**Kick-off: radio-controlled demining robot with an arm**

Mine-clearance contractors and army engineer units need a machine that picks up shells, drags debris away and pushes soil clear of its own path, while the operator stays under cover and sees only by camera. We plan to build 25 a year.

**Work**
- Set up to lift, it handles 650 kg, hanging plumb, out to 2.9 m from the axis on which the arm turns.
- Without setting up, on level ground, it handles 250 kg at the same radius. It must also carry 250 kg on slopes up to 15 degrees, held closer in if need be.
- It grips shells of 122 to 152 mm lying on the ground, and debris up to 0.75 m across.
- It travels at 3.5 km/h or more, and works six hours without refuelling or recharging.

**Ground and transport**
- Soft farmland: mean ground pressure at most 60 kPa.
- It passes openings 1.4 m wide when travelling.
- It ships in a standard container, through a door 2.33 m wide and 2.28 m high.
- Ready to work, it weighs at most 4 t, the limit of the customers' truck cranes.

**Safety**
- An anti-personnel mine under the hull, or fragments from the side, should leave it able to drive home.
- Stop controls on the machine and on the operator's radio. A lost link also stops it. No single electrical fault may defeat the stop, and restarting takes a deliberate act.

**Upkeep**
- All filters are changed in the field with hand tools, without taking off the main covers.

**Cost and workshop**
- Build cost: €180,000 a machine at this volume.
- We are a plate fabrication shop. Our press brake gives 40 t, and our machining centre cannot take weldments much over half a metre high. Larger machining has to be bought in, so keep it short.

## Design

**What 650 kg at 2.9 m does to a small machine**

The load alone makes 650 × 9.81 × 2.9 = 18.5 kN m at the arm's root. I estimate 9.5 kN m more for the arm's own weight, so the shoulder must lift about 28 kN m. A machine narrow enough for a 1.4 m opening cannot hold that on its tracks. The brief's two ratings therefore call for two stances: on the tracks, and propped.

**Where the arm stands**

An arm on the hull's middle would spend over a metre of its reach above its own nose, and block access to the engine. I put it on a module ahead of the nose, with its slewing axis 1,345 mm forward of the hull's datum. That module also carries the blade and two folding stabilisers.

On tracks alone, the machine tips about the front idlers, 805 mm forward of that datum. Blade and feet move the support out under the arm, and the feet stand about 1.8 m apart, against 1.14 m over the belts. The cutting edge is 1,140 mm wide, as wide as the tracks, so the robot clears its own path.

A lift frame and a nearly parallel tilt cylinder carry the module. With 250 kg at full reach, the module pulls forward about the hitch with roughly 20 kN m. The 100 mm tilt cylinder gives 141 kN × 0.232 m = 33 kN m at 180 bar.

With the arm slewed 60 degrees, about 14.4 kN m of roll puts 44 kN up and down on lift arms 330 mm apart. Over 0.57 m that twists their cross tube with 25 kN m. A tube of 114.3 × 12.7 sees 134 MPa in shear, against S355's yield of about 205; fatigue at its welds is still to be worked out.

**Tracks and power for soft fields**

Four wheels of similar width, each with 250 mm of contact, would press with about 137 kPa. Two rubber belts 230 mm wide, on 1,405 mm of ground, give 3,200 × 9.81 / (2 × 0.23 × 1.405) = 49 kPa.

With 250 kg aboard, climbing 15 degrees against 10% rolling resistance takes about 6 kN a belt, or 1 kN m at the 160 mm pitch radius. Turning can take as much as makes a belt slip: with ground friction of 0.8 and the weight shared evenly, 0.8 × 3,450 × 9.81 / 2 = 13.5 kN, or 2.2 kN m. The bought planetary drives give 2.5 kN m rated and 3 at peak.

Six hours at half of 55 kW is 165 kWh, over a tonne of batteries. A diesel does it from a tank of about 69 L: 27 kW at 250 g/kWh burns 8 L/h. It turns a closed-loop pump for each track and a work pump of 90 L/min at 180 bar. The controller shares the engine's power between them.

**An arm that works both far out and at the blade**

A one-piece boom of the same 1,525 mm, with the stick upright at 0.9 m radius, would hold the jaw tips about 0.5 m above the ground, or 0.1 m with a 400 mm telescope fully out. A knee lets the grapple reach down there, and folds the arm for the container. So the boom is two links, 745 and 780 mm. A stick fixed at its short length would reach 2.54 m; a 400 mm telescope takes it to 2.90 m.

Electric gear units for these torques would be heavy and costly. Cylinders with load-holding valves lift and hold. At 180 bar, with the load plumb:

- **Shoulder:** two of 80 bore give 181 kN × 0.195 m = 35 kN m at full reach, for 28 needed. At the top of the range they give 20.7, for about 19.
- **Knee:** one of 100 bore gives at least 21.8 kN m at the upper end, for about 20.5.
- **Elbow:** one of 95 bore, pulling, gives 13.9 kN m at the upper end, for about 13.

The telescope is stock square tube, 114.3 × 9.53 inside 152.4 × 6.35. At the mouth the slider carries about 7.7 kN m on a section modulus of 116 cm³: 66 MPa. Acetal pads 10 mm thick, with shims behind them, take up tube tolerance and wear, so neither tube's sliding faces are machined.

**Turning the arm without overloading its bearing**

A bought worm slewing drive holds its place without power. Standing 10 degrees out of level, the arm needs 28 × sin 10° = 4.9 kN m, and the drive is rated at 6. Its tilting limit of 45 kN m sets the shoulder's reliefs. At 210 bar the cylinders can make at most 211 kN × 0.198 m = 42 kN m; at the pump's 250 bar cut-off it would be 50. The worst of 16 M16 screws then sees 4 × 42 / (16 × 0.26) = 40 kN, against 110 kN of preload. But when knee or elbow presses on a held shoulder, its load-holding valves shut these reliefs off. They need reliefs like the wrist's, which the model lacks, set once that moment is known.

The wrist has reliefs too. Stalled at the pump's cut-off, it would tilt the rotator with up to 96 kN × 0.211 m = 20 kN m. The worst of the six M12 screws under the rotator would then see 4 × 20 / (6 × 0.088) = 152 kN, and its proof load is 82. With 90 bar on the bore side and 120 on the rod side, the cylinder gives 34.6 kN either way. On its longest lever, 211 mm, that makes 7.3 kN m. Even if the rotator takes it all, the screw sees 55 kN, against 60 kN of preload. On the shortest lever, 122 mm, 4.2 kN m are left; 250 kg held 0.91 m out, with the tool's own weight, need about 2.9.

The booms can also press on a held wrist, so its load-holding valve has the same reliefs, vented so that pressure in the hoses cannot raise them. The rotator is ordered for 10 kN m of tilt, as a push that passes close to the wrist adds to the 7.3. At 10 the screw sees 76 kN, more than its preload, and the joint opens: it needs larger screws or a wider ring.

**Gripping a shell**

One cylinder of 90 bore pulls one jaw, and two diagonal links time the other. It gives 8 kN m, or about 10 kN of squeeze at each tip. A notch in each tip seats a shell of 122 to 152 mm, so it does not depend on friction alone. The tips open to 0.91 m. The jaw plates and the grapple's side plates are 450 HB steel; the side plates may see about 610 MPa in an off-centre grip, by estimate. They yield at about 1,100, but how long their welds last must be calculated before release.

**Armour within 4 t**

The belly is a shallow V of 19 mm plate, 450 HB. The rest of the skin is mostly 8 mm: each square metre at 19 mm would add 87 kg. The rear plate is 25 mm of S355, whose weight balances the arm.

**Plate, a 40 t brake and one bought-in cut**

At 25 a year, casting patterns would not pay. Structures are laser-cut plate, welded; quenched plate is preheated first. Folding the door and louvre panels in 450 HB would take an estimated 54 to 88 t, so each is two flat leaves, stitch welded at the crease. The S355 blade is waisted to 750 mm at its folds, which needs about 34 t in a 100 mm die.

The slewing drive needs flat seats on the arm base and the turret. The base stands over 0.6 m high, too tall for our machining centre, and the turret, at about 0.5 m, is at its limit. Each gets a welded pad whose face and register are milled in one set-up on a jobbing shop's bed mill.

The links' pivots share 35 and 50 mm pins, turned from 42CrMo4, in PTFE-lined bushes. Lugs and bush seats are sized in line after welding.

**Two hoses across the turret instead of fourteen**

The arm's seven-section valve sits on the turret. Only pressure, return and one cable pass through the slewing drive's 140 mm bore; the valve's fourteen work ports are above it. Closed energy chains carry lines past knee and elbow and along the telescope.

**Seeing and stopping**

Cameras on the roof, stick and tool let the operator close the loop by eye, which saves joint encoders. The stop circuit has two channels, each with a contact of the roof button and one of the radio. Force-guided relays drop two contactors in series and the engine's run line. The stop stays latched until the radio's start contact is worked.

**Building and servicing it**

Weld, size and paint the hull, then fit lift frame and tracks, tanks and valves. Engine and pumps go in through the roof as one pack. Arm base, turret, arm and grapple follow, then chains and hoses. The return filter is changed through the right door. The engine's filters and air cleaner lie under a bolted roof hatch of about 15 kg, and the fuel tank's filter is reached through it.

**Check against the brief**

- **650 kg at 2.9 m:** to be load-tested. By calculation the arm just lifts it, with no reach to spare, and only with the grapple's 65 mm offset turned outward; the joints use up to about 95%, with the arm's own weight estimated. The arm is to be weighed first, with its longer jaws. With the tool stretched out, the limit is 250 kg. Tipping when propped, with the arm slewed, isn't shown yet and needs its own sum.
- **250 kg on tracks:** met by estimate; it tips at about 330 kg.
- **250 kg on 15 degrees:** only within 1.5 m; to be tilt-tested.
- **Shells:** met, 122 to 152 mm.
- **Debris:** met for slabs and boxes, with 0.91 m between the tips. Missed for round pieces over about 0.6 m: they meet the grapple's body and jaw lever before the tips pass their middle. The jaws must be longer before release; by how much is to be worked out, with the squeeze they lose and the weight they add to an arm already near its limit.
- **Speed:** met, 7.6 rad/s × 0.160 m = 4.4 km/h.
- **Six hours:** met by estimate, about 8 at half load.
- **Ground pressure:** met, 49 kPa, or about 55 at 3.4 t with 250 kg aboard.
- **1.4 m opening:** met, 1.24 m over the folded feet.
- **Container door:** width met. Height to be tested, since the chains stand well above knee and elbow. As drawn they reach 2.7 m; a folded pose under 2.28 m must be found first.
- **4 t:** met by estimate at 3.2 t. Summing the pieces suggests nearer 3.4 t; to be weighed.
- **Mine and fragments:** to be tested. Doors and louvre panels are only 4.8 mm thick, over openings in the walls. The louvres' 16 mm slots lie in front of the batteries, and need baffles behind them.
- **Stop:** two channels provided, and a lost link latches them too; fault tests to follow.
- **Filters:** met by layout, through door and hatch; the changes are to be tried on the first machine.
- **€180,000:** not costed. Flat plate, stock tube, shared pins and no encoders serve it.

Trade-offs I accept: slewing stops at 60 degrees each way. The wrist's reliefs leave it under half of the force that the pump could give.

Still open: without encoders, only the operator keeps the tool off the blade, so limit switches must be added or the buyer asked. The high chains can snag, and need guards or a lower path. The rotator's screwed joint, once strengthened, is still to be tested, with the booms pressing on it too. The model doesn't have the longer jaws yet.

design.py (build123d, millimetres) builds the pieces and their assembly, and ends with product, the parts list, where each made piece names the folder of its shop programs. Its other words: bodies: what moves as one, the first standing still; joins: how the copies of a body hold; joints: a tree, each at 0 in the pose drawn; stops: copies that meet at the end of a range; loops: pins that close a linkage; couples: gears, screws, belts and cables; cables: drawn only; order: each copy with the way it comes from, and how far; show: about six seconds of the product at work; yearly: how many are made in a year; spec: the ratings, loads, sizes and flows of such a product; drives: what moves each axis; tools: tool points with their payload. Part 1 of 6:

FILE: design.py
"""Radio-controlled tracked clearance robot with blade, stabilisers, telescopic arm and grapple. It faces -y."""
import math
from collections import namedtuple
from contextlib import contextmanager
from functools import cache

from build123d import *


def polar(length, angle, start=(0, 0)):
    return (start[0] + length * math.cos(math.radians(angle)), start[1] + length * math.sin(math.radians(angle)))


def heading(a, b):
    return math.degrees(math.atan2(b[1] - a[1], b[0] - a[0]))


def ring(circle, count, first=0, centre=(0, 0)):
    return [polar(circle / 2, first + 360 * k / count, centre) for k in range(count)]


def grid(xs, ys):
    return [(x, y) for x in xs for y in ys]


def both(value):
    return (-value, value)


# ---------------------------------------------------------------- sizes
# Plate gauges
T3, T5, T6, T8, T10, T13, T16, T19, T25 = 3.04, 4.76, 6.35, 7.94, 9.53, 12.7, 15.88, 19.05, 25.4
BEND_RADIUS = {T3: 6, T8: 18}
CLEAR = {3: 3.4, 4: 4.5, 6: 6.6, 8: 9, 10: 11, 12: 13.5, 16: 17.5}
PITCH = {3: 0.5, 4: 0.7, 6: 1, 8: 1.25, 10: 1.5, 12: 1.75, 16: 2, 22: 1.5, 42: 2, 60: 2}
LOCK_NUT = {6: (10, 5.2, 7), 12: (18, 10.8, 14.4)}  # ISO 7040: across flats, height of the hexagon, height
HEXAGON = {8: (13, 5.3), 10: (16, 6.4), 12: (18, 7.5), 16: (24, 10)}  # ISO 4017: across flats, head height
BUTTON = {3: (5.7, 1.65), 6: (10.5, 3.3), 8: (14, 4.4)}  # ISO 7380: head diameter and height
COUNTERSINK = 26.9  # ISO 10642 M12
# Work lines by nominal bore, chosen for 6 m/s at most. Their ISO 8434-1 ends are 17, 19, 22 and 27 across flats
HOSE_D, PORT_PITCH = {6: 13, 8: 15, 10: 17, 12: 20}, {6: 30, 8: 30, 10: 36, 12: 42}

# Pivots: hardened pins, locked to their lugs by bolted flags, run in PTFE-lined bushes. Lugs and bush seats are sized in line after welding
SMALL_PIN, PIN, MAIN_PIN = 25, 35, 50
PIN_PLAY, END_PLAY, SIDE_PLAY, SHIM, TUBE_PLAY = 0.08, 0.4, 0.5, 2, 1.5
PIN_HEAD, PIN_TAIL, PIN_OVER = 5, 5, 3
CIRCLIP = {SMALL_PIN: (23.9, 1.3, 1.2, 4.4), PIN: (33, 1.6, 1.5, 5.6), MAIN_PIN: (47, 2.15, 2, 6.9)}  # DIN 471: groove and its width, thickness, lug height
BUSH = {PIN: (39, 30), MAIN_PIN: (55, 40)}  # ISO 3547: housing bore, length
BOSS = {PIN: (60.325, 38.1), MAIN_PIN: (82.55, 50.8)}  # tube outside and inside
BOSS_HOLE, MAIN_BOSS_HOLE, WELD_FIT, SHORT_BOSS = 60.6, 82.8, 0.3, 100
FLAG_REACH, FLAG_SPIGOT, COLLAR_D, COLLAR_T = 70, 40, 76.2, 10
LOCK_REACH, LOCK_SPIGOT, DOUBLER_D, LINK_BUSH_L = 45, 28, 66, 20
LOCK_WAY = {"hitch": 180, "tilt": -110, "lift": 130, "wing": 180, "leg": 190, "foot": -90, "shoulder": 160, "knee anchor": 0, "knee": 20, "elbow anchor": -90, "elbow": 20,
            "wrist anchor": -45, "tool": -90, "rocker": 0, "jaw anchor": 180, "jaw": -60, "jaw lever": 0,
            "drive jaw": 170, "follower jaw": -55}  # where each flag points on its plate

# Hull: inner faces as (x, z)
KEEL, CHINE, SILL, WAIST, EAVE, RIDGE = (0, 160), (290, 225), (548, 475), (582, 770), (548, 1135), (478, 1187)
NOSE_Y, BROW_Y, TAIL_Y, NOSE_Z = -760, -185, 1530, 912
BELLY_T, REAR_T = T19, T25
BELLY_Y, BULKHEAD_Y = -600, -450
TUB_X, DECK_Z, ROOF_Z, BAY_Y = CHINE[0] + T10, SILL[1] + T8, RIDGE[1] + T8 + T5, BULKHEAD_Y + T13
MOUTH_X, MOUTH_Z = 520, 850
ROOF_PANEL, ROOF_LAP = (-465, -170, 465, 1515), 45
ROOF_SCREWS = grid(both(443), range(-130, 1421, 310))
HATCH_AT, HATCH, HATCH_SCREWS = (0, 720), (600, 640), grid(both(286), both(240))
# Side panels: front and rear edge at the top, the crease and the bottom; screws and grips as (y, distance from the crease)
DOOR, DOOR_TOP = ((10, 1260), (180, 1410), (320, 1410)), 352
LOUVRE, LOUVRE_TOP, PANEL_DROP = ((-170, 20), (-590, 168), (-590, 308)), 305, 268
SLOT_W, SLOT_YS, SLOT_FOOT = 16, range(-536, 120, 28), 42
HINGE_YS, HINGE_D, HINGE_L, HINGE_PIN, HINGE_RING, DOOR_SWING = (260, 1060), 16, 100, (9, 36), 1.5, 218
HINGE_OVER, BUFFER_AT, BUFFER = 7.2, (660, 72), (25, 15)
LOUVRE_SCREWS = ([(-75, 280), (-462, 62)], [(-570, 246), (255, 246)])
DOOR_GRIPS, LOUVRE_GRIPS, GRIP = ([(1100, 240)], [(1290, 150)]), ([], [(-200, 165)]), (50, 90)
LATCH_SCREWS, LATCH_FLANGE, LATCH_REACH, LATCH_CAM, LATCH_SQUARE = grid(both(54), [0]), 4, 88, 5, 9
UPPER_OPENINGS = [(-500, 0), (-165, 240), (0, 240), (115, 0), (235, 0), (90, 305), (1230, 305), (1360, 0)]
LOWER_OPENINGS = [(-550, 0), (-550, 260), (-455, 260), (-420, 222), (230, 222), (115, 0), (235, 0), (350, 222), (1360, 222), (1360, 0)]
GRILLE_X, GRILLE_DOWN, GRILLE = 340, 385, (164, 360)
GRILLE_SCREWS = grid(both(66), both(164))
EYE_X, EYE_DOWN, EYE_RIBS, EYE_PAD = 335, 105, both(45), (136, 110)
REAR_EYES = grid(both(220), [380]) + grid(both(450), [1125])  # for towing and for lifting
PEDESTAL_AT, PEDESTAL_D, PEDESTAL_H, PEDESTAL_SCREWS = (-155, -70), 88.9, 85, ring(56, 4, 45)
CAMERA_SCREWS, CAMERA_BASE_H, CAMERA_AXIS_Z, CAMERA_R = ring(148, 4, 45), 105, 275, 100
STOP_AT, RADIO_AT, AERIAL_AT = (-290, 200), (-175, 150), (-440, 1490)
RADIO_SCREWS, RADIO_H = grid([0], both(85)), 150
HANDLES, HANDLE = grid(both(220), [HATCH_AT[1]]), (160, 48, 12.7, 22)  # span, height, rod, bend radius

# Engine bay
CRANK = (0, 430, 540)
ENGINE_FEET, FOOT_Z, FOOT_T, HEAD_Z = grid(both(235), (130, 600)), -110, 14, 370
MOUNT_D, MOUNT_H = 75, 50
BEARER, BEARER_L = 101.6, 580
BEARER_HOLES = grid(both((ENGINE_FEET[1][1] - ENGINE_FEET[0][1]) / 2), [CHINE[0] + ENGINE_FEET[0][0]])
SAE_B_PILOT, SAE_B_BOLTS, PUMP_FLANGE = 101.6, grid(both(73), [0]), 14  # SAE J744 B pad
TRAVEL_PUMP_L, WORK_PUMP_L, PUMP_W, PUMP_H, INLET = 320, 190, 116, 190, (-126, 60)
CAN_X, CAN_Y, CAN_D, CAN_L = 125, 370, 170, 400
CAN_SCREWS = grid([0], both(CAN_L / 2 + 25))
FAN_Z, COOLER_Y, COOLER = 260, 1330, (680, 120, 640)
COOLER_SCREWS = grid(both(365), both(35))
TAILPIPE_AT, TAILPIPE_D, TAILPIPE_L, INTAKE_AT, INTAKE_Y = (390, 1060), 66.675, 90, (0, 995), BAY_Y + 55
SHIELD_X, SHIELD_ENDS, SHIELD_SCREWS = 352, (560, 1075), grid([322], (600, 1035))
DRAIN_COCKS = [(0, 235), (-60, 235), (60, 235)]  # sump, oil tank, fuel tank
TANK_AT, TANK = (455, 720), (170, 840, 500)
TANK_FOOT, TANK_LIFT, NECK_X, NECK_Y, NECK_D, NECK_BORE = 45, 12, -43, -300, 70, 60
FILLER_L, FILLER_HOLE, FILLERS = 188, NECK_D + 4, grid(both(TANK_AT[0] + NECK_X), [TANK_AT[1] - NECK_Y])
NECK_H, SEAL_D, SEAL_CORD, SEAL_GROOVE = 25, 65, 2, (2.7, 1.6)  # ISO 3601 face seal, squeezed 20%
OUTLET, RETURN, DRAIN, SUCTION, PORT_L, SUCTION_BORE, FUEL_BORE = (-350, 70), (-350, 400), (385, 26), (-350, 104), 45, 45, 9
PORT_X, PORT_YZ = TANK_AT[0] - TANK[0] / 2 - T3 - PORT_L, [(TANK_AT[1] + y, DECK_Z + z) for y, z in (OUTLET, RETURN, DRAIN, SUCTION)]
TANK_SCREWS = grid(both(50), [TANK[1] / 2 + 31])
FILTER_AT, FILTER_HEAD, FILTER_CAN, FILTER_THREAD = (-480, 1290, 1090), (80, 100, 70), (129, 226), 42
FILTER_SCREWS, FILTER_EAR = grid((-20, 30), [50]), 6
# Drop pipes in the oil tank: tube, wall, and where they stand from the tank's middle
RETURN_PIPE, RETURN_PIPE_AT = (38.1, 2), (FILTER_AT[0] + TANK_AT[0], 280)
CASE_PIPE, CASE_PIPES_AT = (25.4, 2), grid((45, -35), [190])
PIPE_BEND, PIPE_REACH = 2, 4  # in diameters
PIPE_DROP, BAFFLE_Y, BAFFLE_H = FILTER_AT[2] - DECK_Z - TANK_LIFT - 70, -40, 280
BATTERY_AT, BATTERY = (435, -150), (175, 278, 190)  # EN 50342 size L3
STRAP_SCREWS = grid(both(BATTERY[1] / 2 + 36), [0])
STRAP_PAD, STRAP_GAP = (260, 40, 7), 6
RIB_Z, RIB_DEPTH = (340, 370, 540), 160
VALVE_PITCH, VALVE_H, VALVE_D, VALVE_FOOT, VALVE_ROWS = 38, 130, 90, 10, (45, 95)
TWIN_BLOCK, TWIN_PORTS = 24, (0, PORT_PITCH[10])
HITCH_VALVE_AT = (-(VALVE_PITCH + TWIN_PORTS[1]) / 2, (RIB_DEPTH - VALVE_D) / 2)  # its ports face the window's middle, with their hose nuts behind the bulkhead
CONTROLLER_AT, CONTROLLER_SCREWS = (-170, 880), grid(both(110), both(55))
STOP_BOX_AT, STOP_BOX, STOP_BOX_SCREWS = (170, 880), (200, 160, 50), grid(both(115), [0])
BOARD, BOARD_HOLE, BOARD_SCREWS, BOARD_Z, LID_SCREWS = (160, 120, 1.6), 3.2, grid((-75, -13, 75), both(55)), 12, grid(both(92), both(72))
TERMINAL_X, TERMINAL_Y, TERMINAL_Z = (-52, -26, 0, 26, 52), 53, BOARD_Z + 5.5
END_TERMINAL_X, END_TERMINAL_Y = -73, (10, 36)
CONTACTORS_AT, CONTACTOR, CONTACTOR_SCREWS, CONTACTOR_STUDS = grid((145, 235), [640]), (56, 60), grid([0], both(38)), both(14)
ISOLATOR_AT = (-430, 700)
LARGE_WAY, SMALL_WAY = (160, 84, 30), (120, 70, 25)  # windows for hoses: length, width, corner radius
HOSE_WINDOW, VALVE_WINDOW, AIR_WINDOW = (0, 745), (0, RIB_Z[-1] + sum(VALVE_ROWS) / 2), (425, 760, 170, 440, 30)
FUSE_BOX_AT, FUSE_BOX, FUSE_BOX_SCREWS, TIE_RAIL_AT = (-195, 645), (140, 70, 45), grid(both(82), [0]), (-197, 737)
DUCT_Y = COOLER_Y + COOLER[1] / 2 + 3

# Tracks: (y, z) in the side view, widths from the track's middle
TRACK_X, TRACK_W, TRACK_PITCH, CARCASS, TREAD = 455, 230, 72, 25, 20
WHEEL_R, IDLER_R, CORE_R, POCKET_W = 145, 170, 22, 30
HORNS = (17, 32)  # inner and outer flank of the guide horns: the idler runs between them, the rollers outside
SPROCKET, IDLER = (880, 250), (-805, TREAD + CARCASS + IDLER_R)  # the idler runs on the ground: it is the line that the robot tips about
ROLLER_R, CARRIER_R = 65, 40
ROLLERS = [(y, TREAD + CARCASS + ROLLER_R) for y in range(-480, 601, 360)]
CARRIER = (50, (IDLER[1] + IDLER_R + SPROCKET[1] + WHEEL_R) / 2 - CARRIER_R + 0.5)  # the belt sags on to it
TEETH, HUB_D, MOTOR_D, MOTOR_L, HUB_SCREWS, DRIVE_SCREWS = 14, 180, 150, 148, ring(212, 7), ring(190, 6)
MOTOR_WINDOW = (SPROCKET[0], SPROCKET[1] + 35)
FRAME_W, FRAME_TOP, FRAME_ENDS, YOKE_W = 62, 300, (-590, 680), 48
WEB_FOOT, DOUBLER_Y = 155, 500
YOKE_L, ADJUSTER_L, GUIDE, GUIDE_SLOT, GUIDE_FLANGE = 180, 400, (54, 44), 120, 70
FORK_RIB_Z, FORK_RIB_W, FORK_RIB_ENDS, FORK_TIE_Y = 42, 40, (-840, -385), -555
OUTRIGGER_Y, OUTRIGGER_Z, OUTRIGGER, PAD_SCREWS = (-310, 420), 255, (127, 76.2), grid(both(90), (0, 50))

# From here on, side views are (forward, up), and widths count towards the robot's right
# Hitch: lift frame and tilt cylinder keep the arm base nearly level; it leans back 6 degrees at full lift
# The tilt cylinder's stroke ends before the turret can meet the hull, at any lift and slew.
LIFT_PIVOT, LIFT_ANCHOR, HITCH, TILT_PIN = (520, 540), (520, 320), (1090, 450), (1110, 210)
LIFT_W, LIFT_LUG, LIFT_BAR, LIFT_BAR_D, LIFT_BAR_L = 165, (500, -65), (285, -6), 114.3, 440
LIFT_L, LUG_REACH = math.dist(LIFT_PIVOT, HITCH), LIFT_PIVOT[0] + BULKHEAD_Y
FORK_W, TWIN_W = 49, 37.5

# Arm base, blade and stabilisers
BASE_W, BASE_BACK, BASE_FRONT, BASE_TOP, BASE_BOTTOM, BASE_HALF = 214, HITCH[0] + LUG_REACH, 1530, 800, 175, 240
BLADE, BLADE_HALF = ((1722, 185), (1592, 345), (1592, 450), (1648, 585)), (560, 375, 375, 505)
EDGE_W, EDGE_OUT, EDGE_HALF, EDGE_BOLTS = 90, 25, 570, grid([32], range(-480, 481, 240))
EDGE_LAND, EDGE_BEVEL, BLADE_TOE = 5, 45, polar(60, heading(*BLADE[:2]), BLADE[0])
RAIL_UP, RAIL_W, RAIL_BOLTS = 110, 40, grid([0], range(-180, 181, 90))
LOOP_AT, LOOP = (1478, 720), (64, 100, 15.88)  # lashing loop: span, height, rod
LEG_F, LEG_PIVOT, LEG_ANCHOR, LEG_ANGLE = 1420, (400, 290), (304, 418), 85
LEG_LUG, LEG_TIP, LEG_R = (540, 22), (530, -50), 44
WING_TIE_Z = (240, 450)  # ribs on edge tie the left wings to the right ones
LEG_BIGHT = (310, 765)  # width and height of the hoses' bight, which the leg's swing takes up
PAD, PAD_DROP = (220, 180), 75
SIDE_WINDOW, SIDE_WINDOW_D, BASE_WINDOW, BASE_VALVE_Z = (1280, 620), 76, (0, 670, 200, 100, 30), 400
SLEW_F, SLEW_D, SLEW_H, SLEW_BORE, SLEW_SCREWS = 1345, 330, 115, 140, ring(260, 16, 180 / 16)
SLEW_RING_D, SLEW_FACE_D, REGISTER_D, REGISTER_H = 310, 300, 150, 6
SEAT_T, SEAT_RIM, SEAT_CLAMPS = 9, 2, grid(both(180), both(14))  # a seat as faced, its margin round the drive, holes to hold it by
SLEW_GRIP = T25 + SEAT_T
APRON = ((BASE_FRONT, BASE_TOP - SLEW_GRIP), (1595, 655))
SLEW_RANGE, DOG_ANGLE, DOG_R, DOG_L = 60, 30, 169, 50

# Turret and booms, each link in its own frame: along it from its pivot, and across
FLOOR_Z = BASE_TOP + SLEW_H + SLEW_GRIP
TURRET_W, TURRET_BACK, TURRET_HEEL, TURRET_TOP, SHELF_Z = 188, 950, 1135, 1400, 1208  # the tail is trimmed to clear the nose
TURRET_TIES, ARM_VALVE_F = (980, 1130), 1058
TURRET_EYE, SHOULDER_PAD = (1425, 1010), (120, 160)
SHOULDER, SHOULDER_ANCHOR, SHOULDER_LUG, SHOULDER_RAM_W = (1340, 1110), (1505, 1000), (600, 0), 139
LOWER_L, LOWER_ANGLE, LOWER_W, LOWER_BACK = 745, 74, 76.2, 72
GUARD, BOOM_WINDOW = ((0, -132), (225, -132)), (0, 212)
SPINE_H, SPINE_ENDS = 50.8, (270, 540)  # the closed section that carries the slewing torque
UPPER_L, UPPER_ANGLE, UPPER_W, UPPER_R = 780, 29, 58, 60
FLANGE_START = 20  # the flanges end on the bosses, which close the box
KNEE_ANCHOR, KNEE_LUG, ELBOW_ANCHOR, ELBOW_LUG = (125, -32), (175, -130), (50, 185), (-222, 40)

# Stick and telescope
STICK_ANGLE, STICK_V, STICK, SLIDER, TUBE_WALL, SLIDER_WALL = -74, 150, 152.4, 114.3, 6.35, 9.53
STICK_ENDS, SLIDER_ENDS, TELESCOPE = (-380, 560), (-244, 830), 400
TELESCOPE_ANCHOR, TELESCOPE_PIN = (-345, STICK_V), (700, STICK_V)
WEAR_PAD, WEAR_PAD_U, BUTTON_U, BUTTON_D, BUTTON_PEG = (90, 100, 10), 515, -207, 110, 20  # pads and buttons reach the slider's corners
PAD_PEGS, SIDE_PEGS, PAD_SHIM, STRAP_ENDS = grid(both(24), both(28)), grid((-33, -11, 11, 33), [0]), 2.28, (-170, 260)
CAP_LEG, CAP_GAP, CAP_SEAL_T, CAP_SCREWS, CAP_WAY = 45, BEND_RADIUS[T3], 7, grid([32], both(40)), (-38, 0, 32, 62, 10)
STICK_HOLES = [(TELESCOPE_ANCHOR[0], 0, 0, SMALL_PIN), *[(WEAR_PAD_U + u, y, 0, 6) for u, y in SIDE_PEGS], *[(WEAR_PAD_U + u, y, 90, CLEAR[12]) for u, y in PAD_PEGS],
               *[(STICK_ENDS[0] - CAP_GAP + u, y, 90, 6) for u, y in CAP_SCREWS]]
SLIDER_HOLES = [(TELESCOPE_PIN[0], 0, 0, SMALL_PIN), (BUTTON_U, 0, 0, BUTTON_PEG), (BUTTON_U, 0, 90, BUTTON_PEG)]
HEAD_W, HEAD_COVER = SLIDER / 2 + T25, ((700, 238), (975, 200))
WRIST, ROCKER_PIVOT, WRIST_ANCHOR = (990, STICK_V), (870, 110), (-40, 305)
ROCKER_L, PUSH_LINK_L, BRACKET_L, BRACKET_RISE, WRIST_W, PUSH_LINK_W = 320, 260, 170, 8, 99, 42
LINK_BOSS, LINK_BOSS_W = (69.85, 50.8), 28.5  # tube outside and inside, and where it starts beside the rod's eye: its bush lies under the link's plate
STICK_CAMERA_AT, STICK_CAMERA, STICK_CAMERA_SCREWS = (640, 255), (140, 150, 100), grid([0], both(45))
CLAMP_AT, CLAMP_SCREWS, CLAMP_PORTS, CLAMP_L = (345, 230), grid([0], both(45)), grid(both(16), (20, 44)), 130
CROSSOVER, CROSSOVER_D = (180, 38), 50

# Tool and grapple
TOOL_LEAN, TOOL_DROP, ROTATOR_AT, ROTATOR_D, ROTATOR_H, ROTATOR_TURN = 6, 100, 60, 150, 115, 28
ROTATOR_SCREWS, FLANGE_SCREWS = ring(120, 6), ring(88, 6, 30)
TOOL_NOSE, TOOL_CAMERA_SCREWS, HOSE_SLOT = 350, grid([330], both(20)), (270, 0, 50, 90, 20)
ROTATOR_PORTS = [(-18, -32), (-18, -64), (18, -64), (18, -32)]
JAW_OFFSET, GRAPPLE_W, JAW_W = 65, 56, 76.2
JAW_PIVOT, JAW_ANCHOR, JAW_LEVER = (170, -335), (-110, -68), (-105, 0)
DRIVE_STUD, FOLLOWER_STUD, STUD_PAD_D = polar(65, 80), polar(65, 216), 52
TIMING_W = JAW_W + T13 + T10 + SIDE_PLAY
EAR_W, JAW_TUBE_AT, JAW_TUBE_D = TIMING_W + LINK_BUSH_L + SIDE_PLAY, (28, -96), 69.85
JAW_BARS, JAW_BAR_D = [(40, -185), (-45, -333)], 25.4
TIMING_ENDS = [(-JAW_PIVOT[0] - FOLLOWER_STUD[0], JAW_PIVOT[1] + FOLLOWER_STUD[1]), (JAW_PIVOT[0] + DRIVE_STUD[0], JAW_PIVOT[1] + DRIVE_STUD[1])]
TIMING_L = math.dist(*TIMING_ENDS)

# Energy chains: first pin, and each link's heading
LINK_PITCH, LINK_H, LINK_WALL, LINK_PAD, NARROW, WIDE = 90, 56, 5, 4, 80, 100
# Where the lines lie in the elbow's chain, outward and to the right. The knee's chain is wider by the elbow cylinder's two hoses
LANES = {"rotator": [(-11, -22), (-11, -8)], "Jaw": [(-10, 7), (-10, 22)], "Telescope": [(2, -23), (2, -10)], "Wrist": [(9, 4), (9, 21)],
         "leads": [(15, -25), (15, -17), (15, -9)], "Elbow": [(-8, -39), (12, -39)]}
CHAIN_SCREWS = grid([LINK_PITCH / 2], both(18))
KNEE_CHAIN = ((1405, 1590), (122, 122, 108, 90, 50, 10, 0, 0))
ELBOW_CHAIN = ((1735, 2075), (70, 70, 66, 50, 20, -5, -28, -48, -62, -74))
STICK_LOOP = (112, 112, 108, 96, 72, 32, -12, -54, -82, -88, -90, -90)
RIGHT_CHAIN, LEFT_CHAIN = ((2430, 2185), STICK_LOOP), ((2365, 2165), STICK_LOOP)
LAMP_AT = (115, 55)
BOOM_CHAIN_W, RIGHT_CHAIN_W, LEFT_CHAIN_W = 142, 234, -150

# Cylinders: bore, rod, closed length, stroke, pin, widths of the two eyes, side of the valve block with the ports, their hoses' bore, a thicker pin in the rod's eye,
# and whether the block sits at the gland
Ram = namedtuple("Ram", "bore rod closed stroke pin base_w eye_w ports line eye_pin at_gland", defaults=[None, False])
RAM_BLOCK, EYE_WALL = (52, 26), 10.5
PRESSURES = (18, 25)  # MPa: working, and the pump's cut-off
SHOULDER_PRESSURES = (18, 21)  # its reliefs keep the tilting moment within the slewing drive's rating
RAMS = {
    "Lift": Ram(63, 35, 420, 240, PIN, 2 * (FORK_W - SIDE_PLAY), 2 * (TWIN_W - SIDE_PLAY), "front", 6),  # it ends with the lift arms 8 mm from the nose
    "Stabiliser": Ram(63, 35, 422, 260, PIN, 2 * (FORK_W - SIDE_PLAY), 2 * (TWIN_W - SIDE_PLAY), "front", 8),
    "Tilt": Ram(100, 50, 525, 115, PIN, 2 * (FORK_W - T16 - SIDE_PLAY), 2 * (FORK_W - T16 - SIDE_PLAY), "top", 10),
    "Shoulder": Ram(80, 45, 447, 305, PIN, 2 * (TURRET_W - T16 - SHOULDER_RAM_W - SIDE_PLAY), 46, "top", 10, MAIN_PIN),
    "Knee": Ram(100, 50, 474, 284, PIN, 2 * (LOWER_W - T16 - SIDE_PLAY), 2 * (UPPER_W - T16 - SIDE_PLAY), "top", 12),
    "Elbow": Ram(95, 40, 558, 406, PIN, 2 * (UPPER_W - T16 - SIDE_PLAY), 2 * (LOWER_W - T16 - SIDE_PLAY), "front", 12),
    "Telescope": Ram(40, 25, 1044, 402, SMALL_PIN, 125, 90, "rear", 6),  # it closes with the slider 9 mm from its valve block
    "Wrist": Ram(70, 35, 654, 469, PIN, 2 * (HEAD_W - SIDE_PLAY), 2 * (LINK_BOSS_W - SIDE_PLAY), "front", 10, MAIN_PIN),
    "Jaw": Ram(90, 40, 314, 122, PIN, 2 * (GRAPPLE_W - T16 - SIDE_PLAY), 2 * (GRAPPLE_W - SIDE_PLAY), "top", 8, at_gland=True),
}
INNER_LUG_W = 2 * SHOULDER_RAM_W - (TURRET_W - T16) - T13
TRUNNION_W = SHOULDER_RAM_W - RAMS["Shoulder"].eye_w / 2 - SIDE_PLAY

# Pins: diameter, grip
PINS = {
    "Fork pin": (PIN, 2 * (FORK_W + T13)),
    "Lift pin": (PIN, 2 * (FORK_W + SHIM + T13)),
    "Hitch pin": (PIN, 2 * (LIFT_W + FORK_W + T13)),
    "Twin pin": (PIN, 2 * (TWIN_W + T10)),
    "Anchor pin": (PIN, TURRET_W + T13 - INNER_LUG_W),
    "Trunnion pin": (MAIN_PIN, 2 * SHOULDER_RAM_W + RAMS["Shoulder"].eye_w),
    "Boom pin": (PIN, 2 * (LOWER_W + T13)),
    "Upper boom pin": (PIN, 2 * (UPPER_W + T10)),
    "Wrist pin": (PIN, 2 * (WRIST_W + T13)),
    "Rocker pin": (PIN, 2 * (WRIST_W + T13)),
    "Wrist rod pin": (MAIN_PIN, 2 * (WRIST_W + T13)),
    "Head pin": (PIN, 2 * (HEAD_W + T13)),
    "Grapple pin": (PIN, 2 * (GRAPPLE_W + T10)),
    "Jaw pin": (PIN, 2 * (EAR_W + T16)),
    "Jaw stud": (PIN, EAR_W + T16 - JAW_W),
    "Telescope base pin": (SMALL_PIN, STICK + TUBE_PLAY),
    "Telescope rod pin": (SMALL_PIN, 2 * (HEAD_W + T13) + TUBE_PLAY),
}


# ---------------------------------------------------------------- frames
UP, DOWN, FORE, AFT, LEFT, RIGHT = Vector(0, 0, 1), Vector(0, 0, -1), Vector(0, -1, 0), Vector(0, 1, 0), Vector(1, 0, 0), Vector(-1, 0, 0)
FLIP = Rot(180, 0, 0)


def frame(origin, x_dir, z_dir):
    return Location(Plane(origin, x_dir, z_dir))


def point(at, *local):
    return (at * Pos(*local)).position


def along(at, *local):
    return point(at, *local) - at.position


def aimed(a, b):
    return Pos(*a) * Rot(0, 0, heading(a, b))


def spanning(a, b):
    """A plate across a side view: x runs from a to b, y across, and z to the left of that line."""
    return aimed(a, b) * Rot(-90, 0, 0)


def cheeks(at, inner, thickness):
    return [at * Pos(0, 0, inner), at * Pos(0, 0, -inner - thickness)]


def handed(at, hand, thickness=None):
    """The place itself on the left (hand 1), its mirror image on the right. A flat plate is turned over there."""
    if hand > 0:
        return at
    origin, x, z = [Vector(-v.X, v.Y, v.Z) for v in (point(at, 0, 0, thickness or 0), along(at, 1, 0, 0), along(at, 0, 0, 1))]
    return frame(origin, x, -z if thickness else z)


def crossing(a, reach_a, b, reach_b):
    """Where two links from a and b meet, left of the line between them."""
    d = math.dist(a, b)
    return polar(reach_a, heading(a, b) + math.degrees(math.acos((reach_a**2 + d**2 - reach_b**2) / (2 * reach_a * d))), a)


def hull_top(y):
    """The eave and ridge corners of the hull's section at y."""
    if y >= BROW_Y:
        return [EAVE, RIDGE]
    ridge = RIDGE[1] - (BROW_Y - y) * math.tan(SLOPE)
    fall = (RIDGE[1] - EAVE[1]) / (EAVE[0] - RIDGE[0]) / math.cos(SLOPE)
    lean = (WAIST[0] - EAVE[0]) / (EAVE[1] - WAIST[1])
    rise = (ridge - WAIST[1] - fall * (WAIST[0] - RIDGE[0])) / (1 - fall * lean)
    return [(WAIST[0] - lean * rise, WAIST[1] + rise), (RIDGE[0], ridge)]


def strake(a, b):
    """A plate along the hull: x is the hull's y, and y runs from corner a to corner b of the section."""
    return frame((a[0], 0, a[1]), AFT, AFT.cross(Vector(b[0] - a[0], 0, b[1] - a[1])))


def chain_links(chain, across):
    start, places = chain[0], []
    for angle in chain[1]:
        places.append(SIDE * Pos(*start, across) * Rot(0, 0, angle))
        start = polar(LINK_PITCH, angle, start)
    return places


SIDE, LENGTHWISE, CROSSWISE = frame((0, 0, 0), FORE, RIGHT), Location(Plane.YZ), Location(Plane.XZ)
SLOPE = math.atan2(RIDGE[1] - NOSE_Z, BROW_Y - NOSE_Y)
SHOULDER_Y = BROW_Y + (RIDGE[1] - EAVE[1]) * math.tan(SLOPE / 2)
NOSE_EAVE = hull_top(NOSE_Y)[0]
BEVEL = [Vector(RIDGE[0], BROW_Y, RIDGE[1]), Vector(RIDGE[0], NOSE_Y, NOSE_Z), Vector(NOSE_EAVE[0], NOSE_Y, NOSE_EAVE[1]), Vector(EAVE[0], SHOULDER_Y, EAVE[1])]
ON_BEVEL = frame(BEVEL[0], BEVEL[1] - BEVEL[0], (BEVEL[1] - BEVEL[0]).cross(BEVEL[3] - BEVEL[0]))
ON_SLOPE = Pos(0, BROW_Y, RIDGE[1]) * Rot(math.degrees(SLOPE), 0, 0)
ON_UPPER, ON_LOWER = strake(WAIST, EAVE), strake(WAIST, SILL) * Pos(0, 0, -T8)
ON_BULKHEAD = frame((0, BAY_Y, 0), RIGHT, AFT)
ON_TRACK = Pos(TRACK_X, 0, 0) * LENGTHWISE
ON_LIFT = SIDE * aimed(LIFT_PIVOT, HITCH)
ON_BLADE = SIDE * aimed(*BLADE[:2]) * Rot(90, 0, 0)
ON_RAIL = SIDE * aimed(*BLADE[2:]) * Rot(90, 0, 0) * Pos(RAIL_UP, 0)
ON_SLEW = Pos(0, -SLEW_F, BASE_TOP)
ON_LOWER_BOOM = SIDE * Pos(*SHOULDER) * Rot(0, 0, LOWER_ANGLE)
ON_UPPER_BOOM = ON_LOWER_BOOM * Pos(LOWER_L, 0) * Rot(0, 0, UPPER_ANGLE - LOWER_ANGLE)
ON_STICK = ON_UPPER_BOOM * Pos(UPPER_L, 0) * Rot(0, 0, STICK_ANGLE - UPPER_ANGLE)
ON_TUBE = ON_STICK * Pos(0, STICK_V)
ON_TOOL = ON_STICK * Pos(*WRIST) * Rot(0, 0, TOOL_LEAN - STICK_ANGLE)
ON_TOOL_PLATE = ON_TOOL * Pos(0, -TOOL_DROP - T25) * Rot(-90, 0, 0)
ON_ROTATOR = ON_TOOL_PLATE * Pos(ROTATOR_AT, 0)
ON_FLANGE = ON_ROTATOR * Pos(0, 0, -ROTATOR_H) * Rot(0, 0, 90 - ROTATOR_TURN)
ON_GRAPPLE = ON_FLANGE * Rot(90, 0, 0) * Pos(JAW_OFFSET, 0)
PUSH_EYE, PUSH_PIN = polar(BRACKET_L, BRACKET_RISE), polar(BRACKET_L, TOOL_LEAN + BRACKET_RISE - STICK_ANGLE, WRIST)
ROD_PIN = crossing(ROCKER_PIVOT, ROCKER_L, PUSH_PIN, PUSH_LINK_L)
PAD_HANG = heading((0, 0), LEG_TIP) + math.degrees(math.atan2(PAD[0] / 2, PAD_DROP) - math.acos(LEG_R / math.hypot(PAD[0] / 2, PAD_DROP)))


def on_wall(spots):
    """Places on the outside of the left wall, above and below its crease."""
    return [ON_UPPER * Pos(*p, T8) for p in spots[0]] + [ON_LOWER * Pos(*p) * FLIP for p in spots[1]]


ON_LATCHES = [at * Rot(0, 0, turn) for at, turn in zip(on_wall(DOOR_GRIPS), (90, -90))]


# ---------------------------------------------------------------- features that many pieces share
def outline(corners):
    """A face drawn anticlockwise through corners (x, y) and round circles (x, y, r); a negative r is a hollow."""
    corners = [(*c, 0)[:3] for c in corners]
    normals = [heading(a, b) - math.degrees(math.acos((a[2] - b[2]) / math.dist(a[:2], b[:2]))) for a, b in zip(corners, corners[1:] + corners[:1])]
    with BuildSketch() as sketch:
        with BuildLine():
            for k, here in enumerate(corners):
                after, enter, leave, r = corners[(k + 1) % len(corners)], normals[k - 1], normals[k], here[2]
                if r:
                    turn = (leave - enter) % 360 - (360 if r < 0 else 0)
                    ThreePointArc(polar(r, enter, here), polar(r, enter + turn / 2, here), polar(r, leave, here))
                Line(polar(r, leave, here), polar(after[2], leave, after))
        make_face()
    return sketch.sketch


def oblong(x0, y0, x1, y1, r=0):
    return [(x0 + r, y0 + r, r), (x1 - r, y0 + r, r), (x1 - r, y1 - r, r), (x0 + r, y1 - r, r)]


def centred(length, width, r=0):
    return oblong(-length / 2, -width / 2, length / 2, width / 2, r)


def symmetric(half):
    return [*half, *[(-c[0], *c[1:]) for c in reversed(half) if c[0]]]


def holes(spots, d, centre=(0, 0)):
    return [(centre[0] + x, centre[1] + y, d) for x, y in spots]


def pin_seat(spot, way):
    """A pin's hole, and the tapped hole for its flag."""
    return [(*spot, PIN), (*polar(LOCK_REACH, LOCK_WAY[way], spot), 8)]


def plate(corners, thickness, cuts=()):
    """A flat plate on z = 0 with round holes (x, y, d) and windows (x, y, length, width, corner radius)."""
    with BuildPart() as part:
        with BuildSketch():
            add(outline(corners))
            for x, y, *size in cuts:
                with Locations((x, y)):
                    if len(size) == 1:
                        Circle(size[0] / 2, mode=Mode.SUBTRACT)
                    else:
                        RectangleRounded(*size, mode=Mode.SUBTRACT)
        extrude(amount=thickness, dir=(0, 0, 1))
    return part.part


def folded(path, edges, thickness, cuts=()):
    """Sheet folded along y. path: (x, z) corners of one face, the metal on its left; edges: (y0, y1) at each corner;
    cuts: (place, d), (place, corners) or (place, length, width, corner radius), square through the sheet."""
    radius = BEND_RADIUS[thickness]
    ways = [heading(a, b) for a, b in zip(path, path[1:])]
    turns = [0, *[(b - a + 180) % 360 - 180 for a, b in zip(ways, ways[1:])], 0]
    backs = [(radius + thickness * (turn > 0)) * math.tan(math.radians(abs(turn) / 2)) for turn in turns]
    with BuildPart() as part:
        for k, way in enumerate(ways):
            leg = Pos(path[k][0], 0, path[k][1]) * Rot(0, -way, 0)
            start, end, turn = backs[k], math.dist(path[k], path[k + 1]) - backs[k + 1], turns[k + 1]
            (a0, a1), (b0, b1) = edges[k], edges[k + 1]
            with BuildSketch(leg):
                Polygon((start, a0), (end, b0), (end, b1), (start, a1), align=None)
            extrude(amount=thickness)
            if turn:
                with BuildSketch(leg * Pos(end, (b0 + b1) / 2, thickness / 2) * Rot(0, 90, 0)):
                    Rectangle(thickness, b1 - b0)
                centre = point(leg, end, 0, thickness + radius if turn > 0 else -radius)
                revolve(axis=Axis(centre, (0, -turn, 0)), revolution_arc=abs(turn))
        for place, *size in cuts:
            with BuildSketch(place):
                if isinstance(size[0], list):
                    add(outline(size[0]))
                elif len(size) == 1:
                    Circle(size[0] / 2)
                else:
                    RectangleRounded(*size)
            extrude(amount=thickness + 1, both=True, mode=Mode.SUBTRACT)
    return part.part


def turned(profile):
    """A round piece about z, from (diameter, z) corners."""
    with BuildPart() as part:
        with BuildSketch(Plane.XZ):
            Polygon(*[(d / 2, z) for d, z in profile], align=None)
        revolve(axis=Axis.Z)
    return part.part


def sleeve(outside, inside, length, edge=0):
    with BuildPart() as part:
        with BuildSketch():
            Circle(outside / 2)
            if inside:
                Circle(inside / 2, mode=Mode.SUBTRACT)
        extrude(amount=length)
        if edge:
            chamfer(part.edges().filter_by(GeomType.CIRCLE), edge)
    return part.part


def box_tube(width, height, ends, drilled=(), wall=TUBE_WALL):
    """Hollow section along x; drilled: (x, offset, turn about the tube, d) through both walls."""
    with BuildPart() as part:
        with BuildSketch(Plane.YZ.offset(ends[0])):
            RectangleRounded(width, height, 2 * wall)
            RectangleRounded(width - 2 * wall, height - 2 * wall, wall, mode=Mode.SUBTRACT)
        extrude(amount=ends[1] - ends[0])
        for x, y, turn, d in drilled:
            with Locations(Rot(turn, 0, 0) * Pos(x, y)):
                Cylinder(d / 2, 2 * width, mode=Mode.SUBTRACT)
    return part.part


def drum(d, start, end, mode=Mode.ADD):
    """Adds a cylinder from one point to another to the piece in hand, or cuts it away."""
    way = Vector(end) - Vector(start)
    add(Solid.make_cylinder(d / 2, way.length, Plane(start, z_dir=way)), mode=mode)


def block(xs, ys, zs, r=0, mode=Mode.ADD):
    """Adds a block between these limits, its edges rounded by r, to the piece in hand, or cuts it away."""
    solid = Solid.make_box(*[abs(b - a) for a, b in (xs, ys, zs)], Plane((min(xs), min(ys), min(zs))))
    add(solid.fillet(r, solid.edges()) if r else solid, mode=mode)


def threads(at, spots, d, depth, male=False):
    """Threads of a bought unit that start on the face at and run into it."""
    return [{"male": male, "d": d, "pitch": PITCH[d], "from": tuple(point(at, *p, 0)), "to": tuple(point(at, *p, -depth))} for p in spots]


def tap(piece):
    for thread in PIECES[piece]["threads"]:
        drum(thread["d"], thread["from"], thread["to"], Mode.ADD if thread["male"] else Mode.SUBTRACT)


def edge_guard(size, thickness):
    """Rubber U-strip laid round a hole (d) or a window (length, width, corner radius)."""
    with BuildPart() as part:
        for grow, z, height, mode in ((6, -2, 2, Mode.ADD), (0, 0, thickness, Mode.ADD), (6, thickness, 2, Mode.ADD), (-2, -2, thickness + 4, Mode.SUBTRACT)):
            with BuildSketch(Plane.XY.offset(z)):
                if len(size) == 1:
                    Circle(size[0] / 2 + grow)
                else:
                    RectangleRounded(size[0] + 2 * grow, size[1] + 2 * grow, size[2] + grow)
            extrude(amount=height, mode=mode)
    return part.part


def pin_tip(d, z):
    """Circlip groove and lead-in of a pin whose grip ends at z."""
    (groove, width, _, _), shank = CIRCLIP[d], d - PIN_PLAY
    z -= END_PLAY
    end = z - width - PIN_TAIL
    return [(shank, z), (groove, z), (groove, z - width), (shank, z - width), (shank, end + 1), (shank - 2, end), (0, end)]


def headed_pin(name):
    d, grip = PINS[name]
    return turned([(0, PIN_HEAD), (d + 6, PIN_HEAD), (d + 8, PIN_HEAD - 1), (d + 8, 0), (d - PIN_PLAY, 0), *pin_tip(d, -grip)])


def plain_tip(d, end):
    return [(d - PIN_PLAY, end + 1), (d - PIN_PLAY - 2, end), (0, end)]


def spigot(d, height):
    return [(0, height), (d - 2, height), (d, height - 1), (d, 0)]


def flag_pin(grip):
    return turned([*spigot(FLAG_SPIGOT, T8), (MAIN_PIN - PIN_PLAY, 0), *plain_tip(MAIN_PIN, -grip - COLLAR_T - 1)])


def lug_pin(name, clipped=False):
    """Its flag alone holds it, so the span of the welded lugs may vary."""
    grip = PINS[name][1]
    return turned([*spigot(LOCK_SPIGOT, T5), (PIN - PIN_PLAY, 0), *(pin_tip(PIN, -grip) if clipped else plain_tip(PIN, -grip - PIN_OVER))])


def boss(pin, length, tube=None):
    """A tube with a bush seat in each end; a short one is bored right through."""
    (outside, inside), (seat, depth) = tube or BOSS[pin], BUSH[pin]
    cone = depth + 0.3 * (seat - inside)
    land = [(seat, length - depth), (inside, length - cone), (inside, cone), (seat, depth)] if length > SHORT_BOSS else []
    return turned([(seat + 2, 0), (outside, 0), (outside, length), (seat + 2, length), (seat, length - 1), *land, (seat, 1)])


STEEL, WEAR_STEEL, PIN_STEEL, ACETAL, RUBBER = "structural steel S355", "wear steel 450 HB", "alloy steel 42CrMo4", "acetal (POM)", "rubber NBR"
SAND, OLIVE, BLACK, GREY = "#9b988b paint", "#4b4d41 paint", "#232426 paint", "#5d6166 paint"
PIECES = {}


def made(name, finish, material=STEEL, **more):
    PIECES[name] = {"folder": name.lower().replace(" ", "_"), "material": material, "finish": finish, **more}
    return cache


def bought(name, sold_as, finish=None, kg=None, material="steel", **more):
    PIECES[name] = {"bought": sold_as, **({"material": material, "finish": finish, "grams": round(kg * 1000)} if kg else {}), **more}
    return cache


# ---------------------------------------------------------------- hull
# The skin is armour of quenched plate, 450 HB
@made("Belly plate", SAND, WEAR_STEEL)
def make_belly_plate():
    return plate(oblong(BELLY_Y, 0, TAIL_Y, math.dist(KEEL, CHINE)), BELLY_T)


@made("Tub side", SAND, WEAR_STEEL)
def make_tub_side():
    front = NOSE_Y + T8
    corners = [(BELLY_Y, CHINE[1]), (TAIL_Y, CHINE[1]), (TAIL_Y, DECK_Z), (BULKHEAD_Y, DECK_Z), (BULKHEAD_Y, hull_top(BULKHEAD_Y)[1][1]), (front, hull_top(front)[1][1]), (front, SILL[1])]
    screws = [hole for y in OUTRIGGER_Y for hole in holes(PAD_SCREWS, CLEAR[16], (y, OUTRIGGER_Z))]
    ways = [(15 - f, z, 90, 60, 28) for f, z in (LIFT_PIVOT, LIFT_ANCHOR)]  # for the boring bar and the pins
    return plate(corners, T10, [*screws, (*MOTOR_WINDOW, *SMALL_WAY), *ways])


@made("Deck", SAND, WEAR_STEEL)
def make_deck():
    tank = [(TANK_AT[0] + x, TANK_AT[1] + end * y, 8) for x, y in TANK_SCREWS for end in both(1)]
    strap = [(BATTERY_AT[0], BATTERY_AT[1] + y, 8) for y, _ in STRAP_SCREWS]
    cooler = [(x, COOLER_Y + y, 8) for x, y in COOLER_SCREWS if x > 0]
    return plate(oblong(TUB_X, NOSE_Y, SILL[0], TAIL_Y), T8, tank + strap + cooler + holes(SHIELD_SCREWS, 8))


def cross_wall(y):
    return symmetric([KEEL, CHINE, (CHINE[0], DECK_Z), (SILL[0] + 0.9, DECK_Z), WAIST, *hull_top(y)])


@made("Bulkhead", OLIVE)
def make_bulkhead():
    windows = [(*HOSE_WINDOW, *LARGE_WAY), (*VALVE_WINDOW, *LARGE_WAY), *[(x, *AIR_WINDOW[1:]) for x in both(AIR_WINDOW[0])]]
    screws = holes(CONTROLLER_SCREWS, 6, CONTROLLER_AT) + holes(STOP_BOX_SCREWS, 6, STOP_BOX_AT) + holes(FUSE_BOX_SCREWS, 6, FUSE_BOX_AT)
    screws += [hole for spot in CONTACTORS_AT for hole in holes(CONTACTOR_SCREWS, 6, spot)]
    return plate(cross_wall(BULKHEAD_Y), T13, [*windows, *screws, (*INTAKE_AT, TAILPIPE_D + WELD_FIT)])


def valve_screws(sections):
    return grid(both(sections * VALVE_PITCH / 2 + 15), both(30))


@made("Bulkhead rib", SAND)
def make_bulkhead_rib():
    return plate(centred(2 * CHINE[0], RIB_DEPTH), T13, holes(valve_screws(3), 10, HITCH_VALVE_AT))


@made("Rear plate", SAND)
def make_rear_plate():
    """Carries the towing and lifting eyes, and its weight balances the arm."""
    slots = [(x, z, 310, 44, 12) for x, z in grid(both(170), range(532, 1100, 70))]
    drains = [(0, KEEL[1] + 22, 20), *holes(DRAIN_COCKS, 22)]
    reliefs = holes(grid(both(CHINE[0]), [DECK_Z]), 8)  # for the tub's corners
    return plate(cross_wall(TAIL_Y), REAR_T, [*slots, *drains, *reliefs, (*TAILPIPE_AT, TAILPIPE_D + WELD_FIT), (*ISOLATOR_AT, 42), *holes(grid(both(34), [0]), 6, ISOLATOR_AT)])


@made("Duct side", SAND)
def make_duct_side():
    return plate(oblong(DUCT_Y, DECK_Z + T3, TAIL_Y - REAR_T, DECK_Z + COOLER[2]), T3)  # leads the cooler's hot air out


@made("Duct lid", SAND)
def make_duct_lid():
    return plate(oblong(-COOLER[0] / 2 - 8, DUCT_Y, COOLER[0] / 2 + 8, TAIL_Y - REAR_T), T3)


@made("Lower strake", SAND, WEAR_STEEL)
def make_lower_strake():
    depth = math.dist(WAIST, SILL)
    return plate([(NOSE_Y, 0), *LOWER_OPENINGS, (TAIL_Y, 0), (TAIL_Y, depth), (NOSE_Y, depth)], T8, holes(LOUVRE_SCREWS[1], 8))


@made("Upper strake", SAND, WEAR_STEEL)
def make_upper_strake():
    height = math.dist(WAIST, EAVE)
    corners = [(NOSE_Y, 0), *UPPER_OPENINGS, (TAIL_Y, 0), (TAIL_Y, height), (SHOULDER_Y, height), (NOSE_Y, math.dist(WAIST, NOSE_EAVE))]
    return plate(corners, T8, holes(LOUVRE_SCREWS[0], 8))


@made("Roof bevel", SAND, WEAR_STEEL)
def make_roof_bevel():
    width = math.dist(EAVE, RIDGE)
    return plate([(SHOULDER_Y, 0), (TAIL_Y, 0), (TAIL_Y, width), (BROW_Y, width)], T8, [(*BUFFER_AT, 6)])


@made("Nose bevel", SAND, WEAR_STEEL)
def make_nose_bevel():
    return plate([tuple(point(ON_BEVEL.inverse(), *corner))[:2] for corner in BEVEL], T8)


@made("Roof frame", SAND, WEAR_STEEL)
def make_roof_frame():
    x0, y0, x1, y1 = ROOF_PANEL
    opening = (0, (y0 + y1) / 2, x1 - x0 - 2 * ROOF_LAP, y1 - y0 - 2 * ROOF_LAP, 25)
    return plate(oblong(-RIDGE[0], BROW_Y, RIDGE[0], TAIL_Y), T8, [opening, *holes(FILLERS, FILLER_HOLE + 16), *holes(ROOF_SCREWS, 8), (*AERIAL_AT, 8)])


@made("Glacis", SAND, WEAR_STEEL)
def make_glacis():
    vents = [(x, -GRILLE_DOWN, GRILLE[0] - 40, GRILLE[1] - 60, 15) for x in both(GRILLE_X)]
    screws = [hole for x in both(GRILLE_X) for hole in holes(GRILLE_SCREWS, 8, (x, -GRILLE_DOWN))]
    return plate(oblong(-RIDGE[0], (NOSE_Y - BROW_Y) / math.cos(SLOPE), RIDGE[0], 0), T8, vents + screws)


@made("Nose frame", SAND, WEAR_STEEL)
def make_nose_frame():
    half = [(MOUTH_X - 60, MOUTH_Z - 60, -60), (MOUTH_X, DECK_Z), (SILL[0] + 0.9, DECK_Z), WAIST, *hull_top(NOSE_Y)]
    return plate(symmetric(half), T8)


@made("Nose guard", BLACK, WEAR_STEEL)
def make_nose_guard():
    slots = [(415, z, 190, 20, 8) for z in range(520, 821, 30)]
    return plate([(TUB_X, DECK_Z), (SILL[0] + 0.9, DECK_Z), WAIST, *hull_top(NOSE_Y), (TUB_X, NOSE_Z)], T8, slots)


@made("Lifting eye", OLIVE)
def make_lifting_eye():
    return plate([(-55, 0), (55, 0), (0, 45, 36)], T16, [(0, 45, 36)])


@made("Eye pad", OLIVE)
def make_eye_pad():
    return plate(centred(*EYE_PAD, 10), T6)


@made("Glacis rib", SAND)
def make_glacis_rib():
    top = hull_top(BAY_Y)[1][1]
    return plate([(BAY_Y, top), (BAY_Y, top - 75), (BROW_Y, RIDGE[1] - 50), (BROW_Y + 55, RIDGE[1] - 15), (BROW_Y + 55, RIDGE[1]), (BROW_Y, RIDGE[1])], T13)  # backs a lifting eye


@made("Tailpipe", BLACK)
def make_tailpipe():
    return sleeve(TAILPIPE_D, 50.8, TAILPIPE_L)

@made("Intake stub", OLIVE)
def make_intake_stub():
    return make_tailpipe()  # the engine breathes from ahead of the bulkhead


@made("Grille", "#68675d paint", WEAR_STEEL)
def make_grille():
    slots = [(0, y, GRILLE[0] - 44, 10, 3) for y in range(-140, 141, 14)]
    return plate(centred(*GRILLE, 8), T3, slots + holes(GRILLE_SCREWS, CLEAR[8]))


def panel_leaf(edges, reach, screws, grips, cuts):
    """One flat half of a side panel, from the crease outward. The halves are stitch welded inside, 30 in every 150, on a cambered fixture, and the seam is sealed.
    The brake's 40 t cannot fold this quenched plate"""
    (near, far), root = edges, T8 / math.tan(math.radians(heading(WAIST, EAVE) - heading(WAIST, SILL)) / 2)
    corners = [(near[0], root), (near[1], root), (far[1], root + reach), (far[0], root + reach)]
    return plate(corners, T5, [*holes(screws, CLEAR[8]), *[(*spot, *GRIP, 8) for spot in grips], *cuts])


def door_leaf(edges, reach, grips):
    return panel_leaf(edges, reach, [], grips, [(y, v + aside, CLEAR[6]) for y, v in grips for aside, _ in LATCH_SCREWS])


def louvres(heights):
    return [(y, SLOT_FOOT + height / 2, SLOT_W, height, 6) for y, height in zip(SLOT_YS, heights) if height > 2 * SLOT_W]


@made("Door top", SAND, WEAR_STEEL)
def make_door_top():
    return door_leaf(DOOR[1::-1], DOOR_TOP, DOOR_GRIPS[0])


@made("Door skirt", SAND, WEAR_STEEL)
def make_door_skirt():
    return door_leaf(DOOR[1:], PANEL_DROP, DOOR_GRIPS[1])


@made("Louvre top", "#85847c paint", WEAR_STEEL)
def make_louvre_top():
    heights = [min(185, 0.7 * (y + 420), 2 * (80 - y)) for y in SLOT_YS]
    return panel_leaf(LOUVRE[1::-1], LOUVRE_TOP, LOUVRE_SCREWS[0], LOUVRE_GRIPS[0], louvres(heights))


@made("Louvre skirt", "#85847c paint", WEAR_STEEL)
def make_louvre_skirt():
    heights = [170 if abs(y - LOUVRE_GRIPS[1][0][0]) > GRIP[0] else 60 for y in SLOT_YS]
    return panel_leaf(LOUVRE[1:], PANEL_DROP, LOUVRE_SCREWS[1], LOUVRE_GRIPS[1], louvres(heights))


@bought("Panel grip", "snap-in recessed grip 50 x 90", "black plastic", 0.04, "PA6")
def make_panel_grip():
    with BuildPart() as part:
        for grow, z, height in ((10, 0, 2), (-0.4, -22, 22)):
            with BuildSketch(Plane.XY.offset(z)):
                RectangleRounded(GRIP[0] + grow, GRIP[1] + grow, 9)
            extrude(amount=height)
        with BuildSketch(Plane.XZ):
            Polygon(*symmetric([(GRIP[0] / 2 - 0.3, -T5 - 5), (GRIP[0] / 2 + 0.6, -T5 - 0.1)]), align=None)
        extrude(amount=12, both=True)
        with BuildSketch(Plane.XY.offset(-20)):
            RectangleRounded(GRIP[0] - 3.4, GRIP[1] - 3.4, 7.5)
        extrude(amount=22, mode=Mode.SUBTRACT)
    return part.part


DOOR_HINGE, DOOR_LATCH = "weld-on hinge 16 x 100, drop section, with thrust ring", "flush quarter-turn latch with T handle and detent, cut-out 50 x 90"


def hinge_half():
    with BuildPart() as part:
        drum(HINGE_D, (0, 0, HINGE_RING / 2), (0, 0, HINGE_L / 2))
        fillet(part.edges().sort_by(Axis.Z)[-1], 5.5)
    return part.part


@bought("Hinge pin half", DOOR_HINGE, SAND, 0.095, "mild steel S235")
def make_hinge_pin_half():
    with BuildPart() as part:
        add(hinge_half())
        drum(HINGE_D - 1, (0, 0, HINGE_RING / 2), (0, 0, 0.1 - HINGE_RING / 2))  # thrust ring
        drum(HINGE_PIN[0], (0, 0, 0), (0, 0, -HINGE_PIN[1]))
    return part.part


@bought("Hinge socket half", DOOR_HINGE, SAND, 0.057, "mild steel S235")
def make_hinge_socket_half():
    with BuildPart() as part:
        add(hinge_half())
        with BuildSketch(Plane.XY.offset(HINGE_RING / 2)):  # the point of the drop section: one of its flanks is welded to the door's edge
            Rectangle(HINGE_D / 2, HINGE_D / 2, rotation=-45, align=Align.MIN)
        extrude(amount=HINGE_L / 2 - HINGE_D / 2)
        drum(HINGE_PIN[0] + 0.2, (0, 0, 0), (0, 0, HINGE_PIN[1] + 2), Mode.SUBTRACT)
    return part.part


@bought("Latch cup", DOOR_LATCH, BLACK, 0.22, "zinc alloy")
def make_latch_cup():
    (width, length), floor = GRIP, 0.2 - T5 - T8
    with BuildPart() as part:
        add(plate(centred(length + 34, width + 10, 12), LATCH_FLANGE, holes(LATCH_SCREWS, CLEAR[6])))
        with BuildSketch():
            RectangleRounded(length - 0.4, width - 0.4, 9)
        extrude(amount=floor)
        with BuildSketch(Plane.XY.offset(floor + 2.5)):
            RectangleRounded(length - 5, width - 5, 7)
        extrude(amount=20, mode=Mode.SUBTRACT)
        Hole(7.05)
    return part.part


@bought("Latch handle", DOOR_LATCH, BLACK, 0.05, "zinc alloy", threads=threads(Pos(0, 0, -T5 - T8 - LATCH_CAM) * FLIP, [(0, 0)], 6, 14))
def make_latch_handle():
    back = -T5 - T8
    with BuildPart() as part:
        block(both(20), both(5), (back + 2.9, LATCH_FLANGE), 2)
        drum(14, (0, 0, back), (0, 0, 0))
        block(both(LATCH_SQUARE / 2), both(LATCH_SQUARE / 2), (back - LATCH_CAM, back))
        tap("Latch handle")
    return part.part


@bought("Latch cam", "straight latch cam 88 with 9 mm square hole", "zinc steel", 0.09)
def make_latch_cam():
    return plate(oblong(-12, -12, LATCH_REACH, 12, 6), LATCH_CAM, [(0, 0, LATCH_SQUARE + 0.1, LATCH_SQUARE + 0.1, 0.1)])


@bought("Door buffer", "rubber stop buffer 25 x 15 with M6 stud", "black rubber", 0.016, "rubber NBR", threads=threads(Pos(), [(0, 0)], 6, 10, True))
def make_door_buffer():
    with BuildPart() as part:
        drum(BUFFER[0], (0, 0, 0), (0, 0, BUFFER[1]))
        fillet(part.edges().sort_by(Axis.Z)[-1], 5)
        tap("Door buffer")
    return part.part


@made("Roof panel", SAND, WEAR_STEEL)
def make_roof_panel():
    ways = [(*PEDESTAL_AT, 30), *holes(PEDESTAL_SCREWS, CLEAR[8], PEDESTAL_AT), (*STOP_AT, 22.3), (*RADIO_AT, 36), (*AERIAL_AT, CLEAR[8])]
    service = [(*HATCH_AT, HATCH[0] + 3, HATCH[1] + 3, 21.5), *holes(FILLERS, FILLER_HOLE)]
    return plate(oblong(*ROOF_PANEL, 15), T5, ways + service + holes(ROOF_SCREWS, CLEAR[8]) + holes(RADIO_SCREWS, CLEAR[6], RADIO_AT))


@made("Hatch frame", SAND)
def make_hatch_frame():
    return plate(centred(HATCH[0] + 60, HATCH[1] + 60, 40), T8, [(0, 0, HATCH[0] - 56, HATCH[1] - 30, 15), *holes(HATCH_SCREWS, 8)])


@made("Service hatch", SAND, WEAR_STEEL)
def make_service_hatch():
    return plate(centred(*HATCH, 20), T5, holes(HATCH_SCREWS, CLEAR[8]))  # 15 kg, over the filters and the air cleaner


@made("Roof handle", BLACK, "mild steel S235")
def make_roof_handle():
    span, height, rod, radius = HANDLE
    with BuildPart() as part:
        with BuildLine():
            FilletPolyline((0, -span / 2, 0), (0, -span / 2, height), (0, span / 2, height), (0, span / 2, 0), radius=radius)
        with BuildSketch(Pos(0, -span / 2)):
            Circle(rod / 2)
        sweep()
    return part.part


@made("Tie rail", OLIVE, "mild steel S235")
def make_tie_rail():
    return make_roof_handle()  # the controller's leads are tied to it


@made("Camera foot", BLACK)
def make_camera_foot():
    return plate(centred(104, 104, 40), T8, [(0, 0, 30), *holes(PEDESTAL_SCREWS, 8)])


@made("Camera post", BLACK)
def make_camera_post():
    return sleeve(PEDESTAL_D, PEDESTAL_D - 2 * TUBE_WALL, PEDESTAL_H - T8)


@made("Camera plate", BLACK)
def make_camera_plate():
    return plate(centred(150, 150, 45), T6, [(0, 0, 40), *holes(CAMERA_SCREWS, CLEAR[8])])


# ---------------------------------------------------------------- cameras, radio and electrics
PAN_TILT = "pan-tilt zoom camera with geared servo motors, 24 V 40 W, IP67"


@bought("Camera base", PAN_TILT, BLACK, 2.6, "aluminium", threads=threads(FLIP, CAMERA_SCREWS, 8, 16))
def make_camera_base():
    with BuildPart() as part:
        add(turned([(0, 0), (165, 0), (175, 10), (175, 85), (150, CAMERA_BASE_H), (60.1, CAMERA_BASE_H), (60.1, 60), (0, 60)]))
        tap("Camera base")
    return part.part
